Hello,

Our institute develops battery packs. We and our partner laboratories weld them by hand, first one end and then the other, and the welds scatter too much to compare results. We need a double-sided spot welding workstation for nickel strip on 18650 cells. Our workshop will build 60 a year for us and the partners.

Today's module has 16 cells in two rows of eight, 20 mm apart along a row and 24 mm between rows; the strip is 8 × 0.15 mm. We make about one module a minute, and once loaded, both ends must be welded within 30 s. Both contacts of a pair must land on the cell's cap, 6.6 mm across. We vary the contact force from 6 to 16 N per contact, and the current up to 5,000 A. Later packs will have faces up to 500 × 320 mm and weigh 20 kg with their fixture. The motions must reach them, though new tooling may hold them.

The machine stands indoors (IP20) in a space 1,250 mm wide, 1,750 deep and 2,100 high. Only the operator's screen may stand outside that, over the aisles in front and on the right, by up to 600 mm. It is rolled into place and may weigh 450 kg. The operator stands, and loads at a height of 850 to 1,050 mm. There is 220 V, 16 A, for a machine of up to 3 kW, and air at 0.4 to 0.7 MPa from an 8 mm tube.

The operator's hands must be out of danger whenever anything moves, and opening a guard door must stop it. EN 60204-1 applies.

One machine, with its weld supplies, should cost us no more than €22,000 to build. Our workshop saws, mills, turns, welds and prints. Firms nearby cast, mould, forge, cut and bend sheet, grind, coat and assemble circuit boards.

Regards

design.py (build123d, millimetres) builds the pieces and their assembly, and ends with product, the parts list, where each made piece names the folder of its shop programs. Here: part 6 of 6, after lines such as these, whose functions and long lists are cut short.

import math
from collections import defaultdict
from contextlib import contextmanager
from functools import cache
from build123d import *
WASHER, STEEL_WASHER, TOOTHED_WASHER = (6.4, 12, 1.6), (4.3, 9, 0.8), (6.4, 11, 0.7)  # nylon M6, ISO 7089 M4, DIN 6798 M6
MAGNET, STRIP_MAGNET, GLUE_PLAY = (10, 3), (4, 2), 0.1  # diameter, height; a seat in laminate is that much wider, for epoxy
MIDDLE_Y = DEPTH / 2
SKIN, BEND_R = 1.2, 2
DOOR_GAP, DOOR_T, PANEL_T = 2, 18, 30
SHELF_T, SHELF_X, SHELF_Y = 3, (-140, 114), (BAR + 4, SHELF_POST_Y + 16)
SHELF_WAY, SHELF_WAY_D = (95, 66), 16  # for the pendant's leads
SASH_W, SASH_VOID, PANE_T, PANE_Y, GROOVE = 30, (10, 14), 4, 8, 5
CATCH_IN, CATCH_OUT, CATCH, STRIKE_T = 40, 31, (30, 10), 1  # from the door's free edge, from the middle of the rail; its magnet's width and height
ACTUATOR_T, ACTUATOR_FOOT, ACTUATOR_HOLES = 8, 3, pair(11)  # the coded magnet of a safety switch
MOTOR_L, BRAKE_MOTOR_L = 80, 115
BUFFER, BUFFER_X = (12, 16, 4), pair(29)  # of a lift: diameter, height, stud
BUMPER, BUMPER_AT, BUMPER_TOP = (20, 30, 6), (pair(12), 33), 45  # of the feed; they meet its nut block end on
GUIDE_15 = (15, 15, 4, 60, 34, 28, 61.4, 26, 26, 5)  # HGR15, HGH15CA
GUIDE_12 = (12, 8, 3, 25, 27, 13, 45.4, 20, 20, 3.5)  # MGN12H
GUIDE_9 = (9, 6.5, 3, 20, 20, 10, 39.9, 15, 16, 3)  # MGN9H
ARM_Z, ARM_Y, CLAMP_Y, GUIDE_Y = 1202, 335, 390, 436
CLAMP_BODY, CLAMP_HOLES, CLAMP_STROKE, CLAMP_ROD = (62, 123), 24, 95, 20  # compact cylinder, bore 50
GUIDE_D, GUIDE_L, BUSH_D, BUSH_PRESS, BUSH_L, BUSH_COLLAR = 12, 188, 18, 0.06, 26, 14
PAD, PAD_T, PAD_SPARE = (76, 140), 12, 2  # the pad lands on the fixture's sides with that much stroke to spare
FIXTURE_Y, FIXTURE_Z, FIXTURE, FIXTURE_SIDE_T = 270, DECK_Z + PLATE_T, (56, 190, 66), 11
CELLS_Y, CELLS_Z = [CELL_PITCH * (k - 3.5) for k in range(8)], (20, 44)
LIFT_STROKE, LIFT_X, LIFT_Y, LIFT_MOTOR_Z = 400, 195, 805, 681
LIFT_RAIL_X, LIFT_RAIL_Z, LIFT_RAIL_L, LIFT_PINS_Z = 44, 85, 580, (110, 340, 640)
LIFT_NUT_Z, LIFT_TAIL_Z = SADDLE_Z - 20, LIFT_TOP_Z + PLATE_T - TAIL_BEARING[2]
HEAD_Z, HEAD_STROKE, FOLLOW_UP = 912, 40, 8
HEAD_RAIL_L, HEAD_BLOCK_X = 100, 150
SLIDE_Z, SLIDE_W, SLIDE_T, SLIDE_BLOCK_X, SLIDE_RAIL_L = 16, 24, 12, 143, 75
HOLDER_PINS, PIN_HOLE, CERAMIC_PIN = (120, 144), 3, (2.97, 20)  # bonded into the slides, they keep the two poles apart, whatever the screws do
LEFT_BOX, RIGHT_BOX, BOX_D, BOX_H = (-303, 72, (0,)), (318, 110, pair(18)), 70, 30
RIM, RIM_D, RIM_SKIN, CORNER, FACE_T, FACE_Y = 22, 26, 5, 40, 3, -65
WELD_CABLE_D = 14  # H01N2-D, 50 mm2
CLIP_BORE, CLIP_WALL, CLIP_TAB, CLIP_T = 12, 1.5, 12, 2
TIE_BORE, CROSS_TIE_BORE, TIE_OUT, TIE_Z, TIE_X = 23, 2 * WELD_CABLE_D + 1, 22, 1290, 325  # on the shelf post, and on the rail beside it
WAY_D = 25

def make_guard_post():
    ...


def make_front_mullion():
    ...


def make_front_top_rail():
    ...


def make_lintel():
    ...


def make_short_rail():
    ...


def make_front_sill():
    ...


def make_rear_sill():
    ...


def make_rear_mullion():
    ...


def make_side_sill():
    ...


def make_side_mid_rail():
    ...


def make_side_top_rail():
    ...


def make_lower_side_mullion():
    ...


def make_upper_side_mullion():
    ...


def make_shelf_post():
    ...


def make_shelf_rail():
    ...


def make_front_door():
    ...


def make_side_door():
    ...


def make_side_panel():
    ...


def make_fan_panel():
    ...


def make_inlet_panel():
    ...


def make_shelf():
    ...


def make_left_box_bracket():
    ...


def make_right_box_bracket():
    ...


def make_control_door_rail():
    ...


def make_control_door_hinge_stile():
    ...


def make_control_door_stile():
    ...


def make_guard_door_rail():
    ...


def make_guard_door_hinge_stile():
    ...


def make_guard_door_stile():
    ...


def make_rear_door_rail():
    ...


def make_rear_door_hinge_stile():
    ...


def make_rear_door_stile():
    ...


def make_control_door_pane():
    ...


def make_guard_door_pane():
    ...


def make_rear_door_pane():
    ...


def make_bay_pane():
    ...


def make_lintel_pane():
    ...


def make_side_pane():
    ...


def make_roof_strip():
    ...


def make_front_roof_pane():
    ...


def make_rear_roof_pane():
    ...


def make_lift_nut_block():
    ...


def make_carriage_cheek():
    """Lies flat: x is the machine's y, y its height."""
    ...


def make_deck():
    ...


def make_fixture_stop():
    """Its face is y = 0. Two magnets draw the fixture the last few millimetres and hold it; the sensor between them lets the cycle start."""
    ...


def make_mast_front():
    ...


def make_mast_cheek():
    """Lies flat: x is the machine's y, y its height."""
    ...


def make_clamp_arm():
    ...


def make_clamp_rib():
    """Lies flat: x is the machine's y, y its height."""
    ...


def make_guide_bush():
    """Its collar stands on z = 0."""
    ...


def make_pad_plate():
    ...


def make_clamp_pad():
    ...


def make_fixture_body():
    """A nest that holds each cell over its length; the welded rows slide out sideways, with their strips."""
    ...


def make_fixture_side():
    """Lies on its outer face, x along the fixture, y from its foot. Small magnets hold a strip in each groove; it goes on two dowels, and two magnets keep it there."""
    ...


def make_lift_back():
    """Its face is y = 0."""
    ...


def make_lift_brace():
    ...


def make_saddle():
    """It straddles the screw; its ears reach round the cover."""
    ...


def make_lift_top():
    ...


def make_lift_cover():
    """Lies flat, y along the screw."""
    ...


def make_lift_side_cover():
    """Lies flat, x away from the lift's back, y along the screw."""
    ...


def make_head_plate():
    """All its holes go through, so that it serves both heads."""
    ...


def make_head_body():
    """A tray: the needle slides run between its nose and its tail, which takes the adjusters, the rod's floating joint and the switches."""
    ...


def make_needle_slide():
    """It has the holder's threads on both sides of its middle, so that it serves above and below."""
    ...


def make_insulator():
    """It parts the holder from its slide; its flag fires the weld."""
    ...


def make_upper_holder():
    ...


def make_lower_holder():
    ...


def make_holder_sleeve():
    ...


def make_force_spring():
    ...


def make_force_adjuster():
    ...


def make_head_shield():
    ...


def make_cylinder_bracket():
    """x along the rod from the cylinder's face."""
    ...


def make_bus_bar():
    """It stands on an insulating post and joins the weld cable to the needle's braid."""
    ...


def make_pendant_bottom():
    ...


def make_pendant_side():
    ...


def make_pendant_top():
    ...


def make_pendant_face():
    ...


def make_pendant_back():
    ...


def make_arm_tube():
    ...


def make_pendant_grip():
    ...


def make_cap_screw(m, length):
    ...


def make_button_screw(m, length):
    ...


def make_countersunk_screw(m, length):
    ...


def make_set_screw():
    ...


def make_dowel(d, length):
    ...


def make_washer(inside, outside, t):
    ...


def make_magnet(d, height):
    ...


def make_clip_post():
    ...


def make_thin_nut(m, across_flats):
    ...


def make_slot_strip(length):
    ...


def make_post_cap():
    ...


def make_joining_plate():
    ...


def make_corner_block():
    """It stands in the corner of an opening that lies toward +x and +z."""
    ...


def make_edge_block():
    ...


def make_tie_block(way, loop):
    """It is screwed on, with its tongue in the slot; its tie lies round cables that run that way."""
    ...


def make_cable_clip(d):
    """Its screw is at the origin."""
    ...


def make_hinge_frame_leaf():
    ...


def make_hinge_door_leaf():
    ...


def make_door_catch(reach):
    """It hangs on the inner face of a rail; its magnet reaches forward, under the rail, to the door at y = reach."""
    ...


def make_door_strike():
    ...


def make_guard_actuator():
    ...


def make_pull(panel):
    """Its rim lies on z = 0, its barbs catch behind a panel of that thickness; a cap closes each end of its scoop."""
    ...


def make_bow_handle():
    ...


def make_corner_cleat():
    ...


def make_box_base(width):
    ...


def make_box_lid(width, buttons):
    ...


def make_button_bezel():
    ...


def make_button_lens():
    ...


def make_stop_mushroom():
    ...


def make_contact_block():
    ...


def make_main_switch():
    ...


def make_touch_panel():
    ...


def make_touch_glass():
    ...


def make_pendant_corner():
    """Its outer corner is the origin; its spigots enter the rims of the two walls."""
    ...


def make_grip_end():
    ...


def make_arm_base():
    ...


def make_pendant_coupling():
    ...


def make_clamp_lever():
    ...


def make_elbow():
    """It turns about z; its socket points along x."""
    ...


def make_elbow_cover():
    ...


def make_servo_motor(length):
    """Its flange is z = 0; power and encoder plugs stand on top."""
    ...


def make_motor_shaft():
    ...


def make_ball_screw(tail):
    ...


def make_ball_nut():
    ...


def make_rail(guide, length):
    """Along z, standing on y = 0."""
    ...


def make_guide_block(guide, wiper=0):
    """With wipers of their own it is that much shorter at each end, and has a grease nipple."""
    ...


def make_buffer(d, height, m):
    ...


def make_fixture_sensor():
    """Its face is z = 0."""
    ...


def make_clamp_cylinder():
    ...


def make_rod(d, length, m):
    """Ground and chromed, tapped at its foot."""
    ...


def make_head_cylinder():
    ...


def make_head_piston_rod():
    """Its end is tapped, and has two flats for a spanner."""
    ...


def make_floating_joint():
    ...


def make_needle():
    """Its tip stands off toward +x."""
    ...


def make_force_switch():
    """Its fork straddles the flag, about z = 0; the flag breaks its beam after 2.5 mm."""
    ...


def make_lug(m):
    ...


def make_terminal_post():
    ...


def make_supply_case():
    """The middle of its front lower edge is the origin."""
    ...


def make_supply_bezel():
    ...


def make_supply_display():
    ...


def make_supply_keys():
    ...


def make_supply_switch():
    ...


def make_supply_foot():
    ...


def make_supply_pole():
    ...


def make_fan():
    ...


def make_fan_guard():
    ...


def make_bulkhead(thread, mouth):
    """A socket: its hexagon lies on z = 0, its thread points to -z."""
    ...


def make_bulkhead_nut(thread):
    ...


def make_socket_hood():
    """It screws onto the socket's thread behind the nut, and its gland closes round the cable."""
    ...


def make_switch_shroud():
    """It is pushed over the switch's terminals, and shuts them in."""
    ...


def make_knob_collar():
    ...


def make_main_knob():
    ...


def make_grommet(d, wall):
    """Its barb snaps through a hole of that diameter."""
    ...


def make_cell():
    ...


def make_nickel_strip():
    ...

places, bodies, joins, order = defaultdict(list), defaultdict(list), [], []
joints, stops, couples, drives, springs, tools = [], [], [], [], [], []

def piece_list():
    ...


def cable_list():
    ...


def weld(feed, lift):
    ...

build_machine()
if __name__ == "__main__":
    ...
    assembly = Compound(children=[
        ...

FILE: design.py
        *[place * make_carriage_cheek() for place in places["Carriage cheek"]],  # Carriage cheek
        *[place * make_mast_cheek() for place in places["Mast cheek"]],  # Mast cheek
        places["Mast front"][0] * make_mast_front(),  # Mast front-1
        places["Deck"][0] * make_deck(),  # Deck-1
        places["Fixture stop"][0] * make_fixture_stop(),  # Fixture stop-1
        *[place * make_magnet(*MAGNET) for place in places["Magnet"]],  # Magnet
        places["Fixture sensor"][0] * make_fixture_sensor(),  # Fixture sensor-1
        places["Sensor nut"][0] * make_thin_nut(8, 13),  # Sensor nut-1
        places["Clamp arm"][0] * make_clamp_arm(),  # Clamp arm-1
        places["Guide bush"][0] * make_guide_bush(),  # Guide bush-1
        *[place * make_clamp_rib() for place in places["Clamp rib"]],  # Clamp rib
        places["Clamp cylinder"][0] * make_clamp_cylinder(),  # Clamp cylinder-1
        places["Clamp piston rod"][0] * make_rod(CLAMP_ROD, 220, 10),  # Clamp piston rod-1
        places["Guide rod"][0] * make_rod(GUIDE_D - 0.01, GUIDE_L, 6),  # Guide rod-1
        places["Pad plate"][0] * make_pad_plate(),  # Pad plate-1
        places["Clamp pad"][0] * make_clamp_pad(),  # Clamp pad-1
        places["Fixture body"][0] * make_fixture_body(),  # Fixture body-1
        *[place * make_fixture_side() for place in places["Fixture side"]],  # Fixture side
        *[place * make_magnet(*STRIP_MAGNET) for place in places["Strip magnet"]],  # Strip magnet
        *[place * make_nickel_strip() for place in places["Nickel strip"]],  # Nickel strip
        *[place * make_cell() for place in places["Cell"]],  # Cell
        *[place * make_lift_back() for place in places["Lift back"]],  # Lift back
        *[place * make_lift_brace() for place in places["Lift brace"]],  # Lift brace
        *[place * make_rail(GUIDE_15, LIFT_RAIL_L) for place in places["Lift rail"]],  # Lift rail
        *[place * make_ball_screw(LIFT_TAIL_Z) for place in places["Lift screw"]],  # Lift screw
        *[place * make_ball_nut() for place in places["Lift nut"]],  # Lift nut
        *[place * make_lift_nut_block() for place in places["Lift nut block"]],  # Lift nut block
        *[place * make_servo_motor(BRAKE_MOTOR_L) for place in places["Lift motor"]],  # Lift motor
        *[place * make_motor_shaft() for place in places["Lift motor shaft"]],  # Lift motor shaft
        *[place * make_buffer(*BUFFER) for place in places["Buffer"]],  # Buffer
        *[place * make_saddle() for place in places["Saddle"]],  # Saddle
        *[place * make_lift_top() for place in places["Lift top"]],  # Lift top
        *[place * make_lift_cover() for place in places["Lift cover"]],  # Lift cover
        *[place * make_lift_side_cover() for place in places["Lift side cover"]],  # Lift side cover
        *[place * make_head_plate() for place in places["Head plate"]],  # Head plate
        *[place * make_rail(GUIDE_12, HEAD_RAIL_L) for place in places["Head rail"]],  # Head rail
        *[place * make_guide_block(GUIDE_12) for place in places["Head guide block"]],  # Head guide block
        *[place * make_head_body() for place in places["Head body"]],  # Head body
        *[place * make_floating_joint() for place in places["Floating joint"]],  # Floating joint
        *[place * make_rail(GUIDE_9, SLIDE_RAIL_L) for place in places["Needle rail"]],  # Needle rail
        *[place * make_guide_block(GUIDE_9) for place in places["Needle guide block"]],  # Needle guide block
        *[place * make_needle_slide() for place in places["Needle slide"]],  # Needle slide
        *[place * make_dowel(*CERAMIC_PIN) for place in places["Ceramic pin"]],  # Ceramic pin
        *[place * make_insulator() for place in places["Insulator"]],  # Insulator
        *[place * make_lower_holder() for place in places["Lower holder"]],  # Lower holder
        *[place * make_needle() for place in places["Needle"]],  # Needle
        *[place * make_holder_sleeve() for place in places["Holder sleeve"]],  # Holder sleeve
        *[place * make_washer(*STEEL_WASHER) for place in places["Washer M4"]],  # Washer M4
        *[place * make_lug(6) for place in places["Lug M6"]],  # Lug M6
        *[place * make_force_spring() for place in places["Force spring"]],  # Force spring
        *[place * make_force_adjuster() for place in places["Force adjuster"]],  # Force adjuster
        *[place * make_thin_nut(10, 16) for place in places["Adjuster nut"]],  # Adjuster nut
        *[place * make_force_switch() for place in places["Force switch"]],  # Force switch
        *[place * make_upper_holder() for place in places["Upper holder"]],  # Upper holder
        *[place * make_head_shield() for place in places["Head shield"]],  # Head shield
        *[place * make_cylinder_bracket() for place in places["Cylinder bracket"]],  # Cylinder bracket
        *[place * make_head_cylinder() for place in places["Head cylinder"]],  # Head cylinder
        *[place * make_head_piston_rod() for place in places["Head piston rod"]],  # Head piston rod
        *[place * make_terminal_post() for place in places["Terminal post"]],  # Terminal post
        *[place * make_bus_bar() for place in places["Bus bar"]],  # Bus bar
        *[place * make_lug(8) for place in places["Lug M8"]],  # Lug M8
        *[place * make_clip_post() for place in places["Clip post"]],  # Clip post
        *[place * make_cable_clip(WELD_CABLE_D) for place in places["Weld cable clip"]],  # Weld cable clip
        *[place * make_cable_clip(CLIP_BORE) for place in places["Cable clip"]],  # Cable clip
        *[place * make_shelf_post() for place in places["Shelf post"]],  # Shelf post
        *[place * make_short_rail() for place in places["Short rail"]],  # Short rail
        *[place * make_shelf_rail() for place in places["Shelf rail"]],  # Shelf rail
        *[place * make_front_mullion() for place in places["Front mullion"]],  # Front mullion
        *[place * make_front_sill() for place in places["Front sill"]],  # Front sill
        places["Lintel"][0] * make_lintel(),  # Lintel-1
        places["Front top rail"][0] * make_front_top_rail(),  # Front top rail-1
        *[place * make_lower_side_mullion() for place in places["Lower side mullion"]],  # Lower side mullion
        *[place * make_side_sill() for place in places["Side sill"]],  # Side sill
        *[place * make_side_mid_rail() for place in places["Side mid rail"]],  # Side mid rail
        *[place * make_upper_side_mullion() for place in places["Upper side mullion"]],  # Upper side mullion
        *[place * make_joining_plate() for place in places["Joining plate"]],  # Joining plate
        *[place * make_side_top_rail() for place in places["Side top rail"]],  # Side top rail
        places["Rear mullion"][0] * make_rear_mullion(),  # Rear mullion-1
        places["Rear sill"][0] * make_rear_sill(),  # Rear sill-1
        *[place * make_guard_post() for place in places["Guard post"]],  # Guard post
        *[place * make_post_cap() for place in places["Post cap"]],  # Post cap
        *[place * make_door_catch(DOOR_T + STRIKE_T) for place in places["Door catch"]],  # Door catch
        *[place * make_door_catch(DOOR_T + ACTUATOR_T) for place in places["Guard catch"]],  # Guard catch
        *[place * make_buffer(*BUMPER) for place in places["Bumper"]],  # Bumper
        *[place * make_shelf() for place in places["Shelf"]],  # Shelf
        *[place * make_tie_block((1, 0, 0), TIE_BORE) for place in places["Tie block"]],  # Tie block
        *[place * make_tie_block((0, 1, 0), CROSS_TIE_BORE) for place in places["Cross tie block"]],  # Cross tie block
        *[place * make_supply_case() for place in places["Supply case"]],  # Supply case
        *[place * make_supply_bezel() for place in places["Supply bezel"]],  # Supply bezel
        *[place * make_supply_display() for place in places["Supply display"]],  # Supply display
        *[place * make_supply_keys() for place in places["Supply keys"]],  # Supply keys
        *[place * make_supply_switch() for place in places["Supply switch"]],  # Supply switch
        *[place * make_supply_foot() for place in places["Supply foot"]],  # Supply foot
        *[place * make_supply_pole() for place in places["Supply pole"]],  # Supply pole
        places["Small grommet"][0] * make_grommet(SHELF_WAY_D, SHELF_T),  # Small grommet-1
        *[place * make_side_panel() for place in places["Side panel"]],  # Side panel
        *[place * make_corner_block() for place in places["Corner block"]],  # Corner block
        *[place * make_edge_block() for place in places["Edge block"]],  # Edge block
        *[place * make_side_pane() for place in places["Side pane"]],  # Side pane
        *[place * make_washer(*WASHER) for place in places["Nylon washer"]],  # Nylon washer
        places["Inlet panel"][0] * make_inlet_panel(),  # Inlet panel-1
        places["Mains socket"][0] * make_bulkhead(20, (14, 16)),  # Mains socket-1
        places["Mains socket nut"][0] * make_bulkhead_nut(20),  # Mains socket nut-1
        places["Socket hood"][0] * make_socket_hood(),  # Socket hood-1
        places["Knob collar"][0] * make_knob_collar(),  # Knob collar-1
        places["Main knob"][0] * make_main_knob(),  # Main knob-1
        places["Main switch"][0] * make_main_switch(),  # Main switch-1
        places["Switch shroud"][0] * make_switch_shroud(),  # Switch shroud-1
        places["Panel grommet"][0] * make_grommet(WAY_D, SKIN),  # Panel grommet-1
        places["Fan panel"][0] * make_fan_panel(),  # Fan panel-1
        places["Fan"][0] * make_fan(),  # Fan-1
        places["Fan guard"][0] * make_fan_guard(),  # Fan guard-1
        *[place * make_bay_pane() for place in places["Bay pane"]],  # Bay pane
        places["Lintel pane"][0] * make_lintel_pane(),  # Lintel pane-1
        places["Roof strip"][0] * make_roof_strip(),  # Roof strip-1
        places["Front roof pane"][0] * make_front_roof_pane(),  # Front roof pane-1
        places["Rear roof pane"][0] * make_rear_roof_pane(),  # Rear roof pane-1
        *[place * make_front_door() for place in places["Front door"]],  # Front door
        *[place * make_pull(SKIN) for place in places["Door pull"]],  # Door pull
        *[place * make_lug(4) for place in places["Door earth lug"]],  # Door earth lug
        *[place * make_hinge_frame_leaf() for place in places["Hinge frame leaf"]],  # Hinge frame leaf
        *[place * make_hinge_door_leaf() for place in places["Hinge door leaf"]],  # Hinge door leaf
        *[place * make_control_door_stile() for place in places["Control door stile"]],  # Control door stile
        *[place * make_corner_cleat() for place in places["Corner cleat"]],  # Corner cleat
        *[place * make_control_door_rail() for place in places["Control door rail"]],  # Control door rail
        *[place * make_control_door_pane() for place in places["Control door pane"]],  # Control door pane
        *[place * make_control_door_hinge_stile() for place in places["Control door hinge stile"]],  # Control door hinge stile
        *[place * make_bow_handle() for place in places["Bow handle"]],  # Bow handle
        *[place * make_door_strike() for place in places["Door strike"]],  # Door strike
        *[place * make_guard_actuator() for place in places["Guard actuator"]],  # Guard actuator
        *[place * make_rear_door_stile() for place in places["Rear door stile"]],  # Rear door stile
        *[place * make_rear_door_rail() for place in places["Rear door rail"]],  # Rear door rail
        *[place * make_rear_door_pane() for place in places["Rear door pane"]],  # Rear door pane
        *[place * make_rear_door_hinge_stile() for place in places["Rear door hinge stile"]],  # Rear door hinge stile
        *[place * make_pull(PANE_T) for place in places["Pane pull"]],  # Pane pull

        *[place * make_side_door() for place in places["Side door"]],  # Side door
        *[place * make_guard_door_stile() for place in places["Guard door stile"]],  # Guard door stile
        *[place * make_guard_door_rail() for place in places["Guard door rail"]],  # Guard door rail
        *[place * make_guard_door_pane() for place in places["Guard door pane"]],  # Guard door pane
        *[place * make_guard_door_hinge_stile() for place in places["Guard door hinge stile"]],  # Guard door hinge stile
        places["Left box bracket"][0] * make_left_box_bracket(),  # Left box bracket-1
        places["Left box base"][0] * make_box_base(LEFT_BOX[1]),  # Left box base-1
        places["Left box lid"][0] * make_box_lid(*LEFT_BOX[1:]),  # Left box lid-1
        *[place * make_button_bezel() for place in places["Button bezel"]],  # Button bezel
        *[place * make_button_lens() for place in places["Green lens"]],  # Green lens
        places["Right box bracket"][0] * make_right_box_bracket(),  # Right box bracket-1
        places["Right box base"][0] * make_box_base(RIGHT_BOX[1]),  # Right box base-1
        places["Right box lid"][0] * make_box_lid(*RIGHT_BOX[1:]),  # Right box lid-1
        *[place * make_button_lens() for place in places["Yellow lens"]],  # Yellow lens
        places["Arm base"][0] * make_arm_base(),  # Arm base-1
        *[place * make_elbow() for place in places["Elbow"]],  # Elbow
        *[place * make_elbow_cover() for place in places["Elbow cover"]],  # Elbow cover
        places["Arm tube"][0] * make_arm_tube(),  # Arm tube-1
        places["Pendant coupling"][0] * make_pendant_coupling(),  # Pendant coupling-1
        places["Clamp lever"][0] * make_clamp_lever(),  # Clamp lever-1
        *[place * make_set_screw() for place in places["Set screw"]],  # Set screw
        places["Pendant top"][0] * make_pendant_top(),  # Pendant top-1
        places["Pendant grommet"][0] * make_grommet(WAY_D, RIM_SKIN),  # Pendant grommet-1
        *[place * make_pendant_corner() for place in places["Pendant corner"]],  # Pendant corner
        *[place * make_pendant_side() for place in places["Pendant side"]],  # Pendant side
        *[place * make_pendant_grip() for place in places["Pendant grip"]],  # Pendant grip
        *[place * make_grip_end() for place in places["Grip end"]],  # Grip end
        places["Pendant face"][0] * make_pendant_face(),  # Pendant face-1
        places["Touch panel"][0] * make_touch_panel(),  # Touch panel-1
        places["Touch glass"][0] * make_touch_glass(),  # Touch glass-1
        *[place * make_contact_block() for place in places["Contact block"]],  # Contact block
        places["White lens"][0] * make_button_lens(),  # White lens-1
        places["Stop head"][0] * make_button_bezel(),  # Stop head-1
        places["Stop mushroom"][0] * make_stop_mushroom(),  # Stop mushroom-1
        places["Stop contacts"][0] * make_contact_block(),  # Stop contacts-1
        places["Pendant bottom"][0] * make_pendant_bottom(),  # Pendant bottom-1
        places["Pendant back"][0] * make_pendant_back(),  # Pendant back-1
        *[place * make_button_screw(4, 6) for place in places["Button screw M4x6"]],  # Button screw M4x6
        *[place * make_button_screw(4, 8) for place in places["Button screw M4x8"]],  # Button screw M4x8
        *[place * make_button_screw(4, 10) for place in places["Button screw M4x10"]],  # Button screw M4x10
        *[place * make_button_screw(4, 12) for place in places["Button screw M4x12"]],  # Button screw M4x12
        *[place * make_button_screw(4, 16) for place in places["Button screw M4x16"]],  # Button screw M4x16
        *[place * make_button_screw(4, 25) for place in places["Button screw M4x25"]],  # Button screw M4x25
        *[place * make_button_screw(5, 20) for place in places["Button screw M5x20"]],  # Button screw M5x20
        *[place * make_button_screw(6, 12) for place in places["Button screw M6x12"]],  # Button screw M6x12
        *[place * make_button_screw(6, 14) for place in places["Button screw M6x14"]],  # Button screw M6x14
        *[place * make_button_screw(6, 16) for place in places["Button screw M6x16"]],  # Button screw M6x16
        *[place * make_button_screw(6, 20) for place in places["Button screw M6x20"]],  # Button screw M6x20
        *[place * make_button_screw(8, 16) for place in places["Button screw M8x16"]],  # Button screw M8x16
        *[place * make_button_screw(8, 20) for place in places["Button screw M8x20"]],  # Button screw M8x20
        places["Button screw M10x25"][0] * make_button_screw(10, 25),  # Button screw M10x25-1
        *[place * make_cap_screw(3, 8) for place in places["Cap screw M3x8"]],  # Cap screw M3x8
        *[place * make_cap_screw(3, 10) for place in places["Cap screw M3x10"]],  # Cap screw M3x10
        *[place * make_cap_screw(3, 12) for place in places["Cap screw M3x12"]],  # Cap screw M3x12
        *[place * make_cap_screw(4, 8) for place in places["Cap screw M4x8"]],  # Cap screw M4x8
        *[place * make_cap_screw(4, 10) for place in places["Cap screw M4x10"]],  # Cap screw M4x10
        *[place * make_cap_screw(4, 16) for place in places["Cap screw M4x16"]],  # Cap screw M4x16
        *[place * make_cap_screw(4, 20) for place in places["Cap screw M4x20"]],  # Cap screw M4x20
        *[place * make_cap_screw(4, 25) for place in places["Cap screw M4x25"]],  # Cap screw M4x25
        *[place * make_cap_screw(4, 35) for place in places["Cap screw M4x35"]],  # Cap screw M4x35
        *[place * make_cap_screw(4, 40) for place in places["Cap screw M4x40"]],  # Cap screw M4x40
        *[place * make_cap_screw(4, 45) for place in places["Cap screw M4x45"]],  # Cap screw M4x45
        *[place * make_cap_screw(4, 80) for place in places["Cap screw M4x80"]],  # Cap screw M4x80
        *[place * make_cap_screw(5, 10) for place in places["Cap screw M5x10"]],  # Cap screw M5x10
        *[place * make_cap_screw(5, 12) for place in places["Cap screw M5x12"]],  # Cap screw M5x12
        *[place * make_cap_screw(5, 16) for place in places["Cap screw M5x16"]],  # Cap screw M5x16
        *[place * make_cap_screw(5, 20) for place in places["Cap screw M5x20"]],  # Cap screw M5x20
        *[place * make_cap_screw(5, 40) for place in places["Cap screw M5x40"]],  # Cap screw M5x40
        *[place * make_cap_screw(5, 50) for place in places["Cap screw M5x50"]],  # Cap screw M5x50
        *[place * make_cap_screw(5, 60) for place in places["Cap screw M5x60"]],  # Cap screw M5x60
        *[place * make_cap_screw(6, 8) for place in places["Cap screw M6x8"]],  # Cap screw M6x8
        *[place * make_cap_screw(6, 10) for place in places["Cap screw M6x10"]],  # Cap screw M6x10
        *[place * make_cap_screw(6, 12) for place in places["Cap screw M6x12"]],  # Cap screw M6x12
        *[place * make_cap_screw(6, 16) for place in places["Cap screw M6x16"]],  # Cap screw M6x16
        *[place * make_cap_screw(6, 20) for place in places["Cap screw M6x20"]],  # Cap screw M6x20
        *[place * make_cap_screw(6, 50) for place in places["Cap screw M6x50"]],  # Cap screw M6x50
        *[place * make_cap_screw(8, 12) for place in places["Cap screw M8x12"]],  # Cap screw M8x12
        *[place * make_cap_screw(8, 16) for place in places["Cap screw M8x16"]],  # Cap screw M8x16
        *[place * make_cap_screw(8, 20) for place in places["Cap screw M8x20"]],  # Cap screw M8x20
        *[place * make_cap_screw(8, 25) for place in places["Cap screw M8x25"]],  # Cap screw M8x25
        *[place * make_countersunk_screw(6, 12) for place in places["Countersunk screw M6x12"]],  # Countersunk screw M6x12
        *[place * make_countersunk_screw(6, 14) for place in places["Countersunk screw M6x14"]],  # Countersunk screw M6x14
        *[place * make_countersunk_screw(6, 20) for place in places["Countersunk screw M6x20"]],  # Countersunk screw M6x20
        *[place * make_slot_strip(53) for place in places["Slot strip 53"]],  # Slot strip 53
        *[place * make_slot_strip(93) for place in places["Slot strip 93"]],  # Slot strip 93
        *[place * make_slot_strip(102) for place in places["Slot strip 102"]],  # Slot strip 102
        *[place * make_slot_strip(116) for place in places["Slot strip 116"]],  # Slot strip 116
        *[place * make_slot_strip(135) for place in places["Slot strip 135"]],  # Slot strip 135
        places["Slot strip 137"][0] * make_slot_strip(137),  # Slot strip 137-1
        places["Slot strip 171"][0] * make_slot_strip(171),  # Slot strip 171-1
        *[place * make_slot_strip(208) for place in places["Slot strip 208"]],  # Slot strip 208
        *[place * make_slot_strip(212) for place in places["Slot strip 212"]],  # Slot strip 212
        *[place * make_slot_strip(350) for place in places["Slot strip 350"]],  # Slot strip 350
        *[place * make_slot_strip(378) for place in places["Slot strip 378"]],  # Slot strip 378
        *[place * make_slot_strip(498) for place in places["Slot strip 498"]],  # Slot strip 498
        places["Slot strip 524"][0] * make_slot_strip(524),  # Slot strip 524-1
        *[place * make_slot_strip(525) for place in places["Slot strip 525"]],  # Slot strip 525
        places["Slot strip 530"][0] * make_slot_strip(530),  # Slot strip 530-1
        places["Slot strip 580"][0] * make_slot_strip(580),  # Slot strip 580-1
        *[place * make_slot_strip(654) for place in places["Slot strip 654"]],  # Slot strip 654
        *[place * make_slot_strip(660) for place in places["Slot strip 660"]],  # Slot strip 660
        *[place * make_slot_strip(925) for place in places["Slot strip 925"]],  # Slot strip 925
        *[place * make_slot_strip(1020) for place in places["Slot strip 1020"]],  # Slot strip 1020
        *[place * make_slot_strip(1320) for place in places["Slot strip 1320"]],  # Slot strip 1320
    ])
    rows = [FIXTURE_Z + z - HEAD_Z for z in CELLS_Z]
    columns = [MIDDLE_Y - CLAMP_Y - y for y in CELLS_Y[::-1]]
    product = {
        "name": "Double-sided battery spot welding workstation",
        "yearly": 60,
        "pieces": piece_list(),
        "bodies": {"frame": bodies["frame"], **bodies},
        "joins": joins,
        "joints": sorted(joints, key=lambda entry: (entry["on"] != "frame", "needle" in entry["name"])),
        "stops": stops,
        "couples": couples,
        "springs": springs,
        "drives": drives,
        "tools": tools,
        # 220 V, 16 A: hooded inlet socket, shrouded main switch, RCBO, line filter, terminal row; from there the power unit and the contactors.
        # The mains bay lies between the backplate and the two screwed inner screens.
        # Earth: from the socket to the terminal row, and on to studs on frame, guard, table, backplate, inlet panel and three rails, which have a strap to each
        # steel door; panels and floor by toothed washers; motors and weld supplies by their own cables.
        # Switched 220 V, two 18 A contactors in series: three servo drives (1.6 A, 5 A peak; a motor and an encoder cable each) and two weld supplies (1.4 A each).
        # 24 V, 5 A, power unit with its own current limit: controller, safety relay, fan, and the touch panel by the pendant's cable.
        # The safety relay reads the stop button and the six guard switches in two channels, and both contactors' mirror contacts. It drops the contactors,
        # and a second safety relay, which also reads the switches of the two control doors. This one drops the two-hand relay and the interface board's 24 V,
        # so that the brakes close and the dump valve vents. An open control door thus stops all motion, but leaves the weld supplies on for setting.
        # The two-hand relay reads the two green buttons, and nothing moves unless both are held. On release it cuts the clamp's and the heads' valves, which draw
        # back, the controller stops the axes, and 0.1 s later it takes the drives' torque off. Drives, encoders and weld supplies keep their mains.
        # Each drive reads its axis's two limit sensors; a lift's drive opens its brake, through the interface board, only while it holds torque.
        # Controller in: three home sensors, the cylinders' reed switches, the fixture sensor, each drive's ready and alarm, each supply's weld done and weld fault,
        # the first safety relay, the two-hand relay, the yellow button, the pendant. Out: pulses to the drives, schedules and weld enable to the supplies, the four valves by the interface board.
        # Interface board, six low-side drivers of 1 A: two lift brakes (0.3 A), the clamp's and the heads' valves and the dump valve (0.13 A).
        # Weld, 5000 A for 3 ms at most, a limit set in the supplies: each supply by two cables, sleeved where they hang free, bus bars and braids to its needles. The head's two force switches fire it, and it is enabled only
        # with the fixture at its stop and the cylinder at the end of its stroke, so that neither a lagging slide nor a needle that has bottomed can fire it.
        # Air, 0.4 to 0.7 MPa: regulator and dump valve outside on the rear wall, three valves, three cylinders.
        # Cooling: in by the filter under the drives, up past them and through the backplate's slots, out by the fan.
        "cables": cable_list(),
        "order": order,
        "show": [{"move": {"fixture": CLAMP_Y - FIXTURE_Y}, "seconds": 0.6}, {"move": {"clamp": CLAMP_STROKE - PAD_SPARE + 0.5}, "seconds": 0.6},
                 *weld(columns[0], rows[0]), *weld(columns[3], rows[1]), *weld(columns[-1], rows[0]),
                 {"move": {"feed": 0, "left lift": 0.75 * LIFT_STROKE, "right lift": 0.75 * LIFT_STROKE}, "seconds": 0.9},
                 {"move": {"clamp": 0, "left lift": 0, "right lift": 0}, "seconds": 0.8}, {"move": {"fixture": 0}, "seconds": 0.4}],
        "carries": [{"on": ["Deck-1"], "newtons": 200}],
        "spec": {"grams": 370000, "volts": 220, "watts": 3000, "ip": 20},
    }
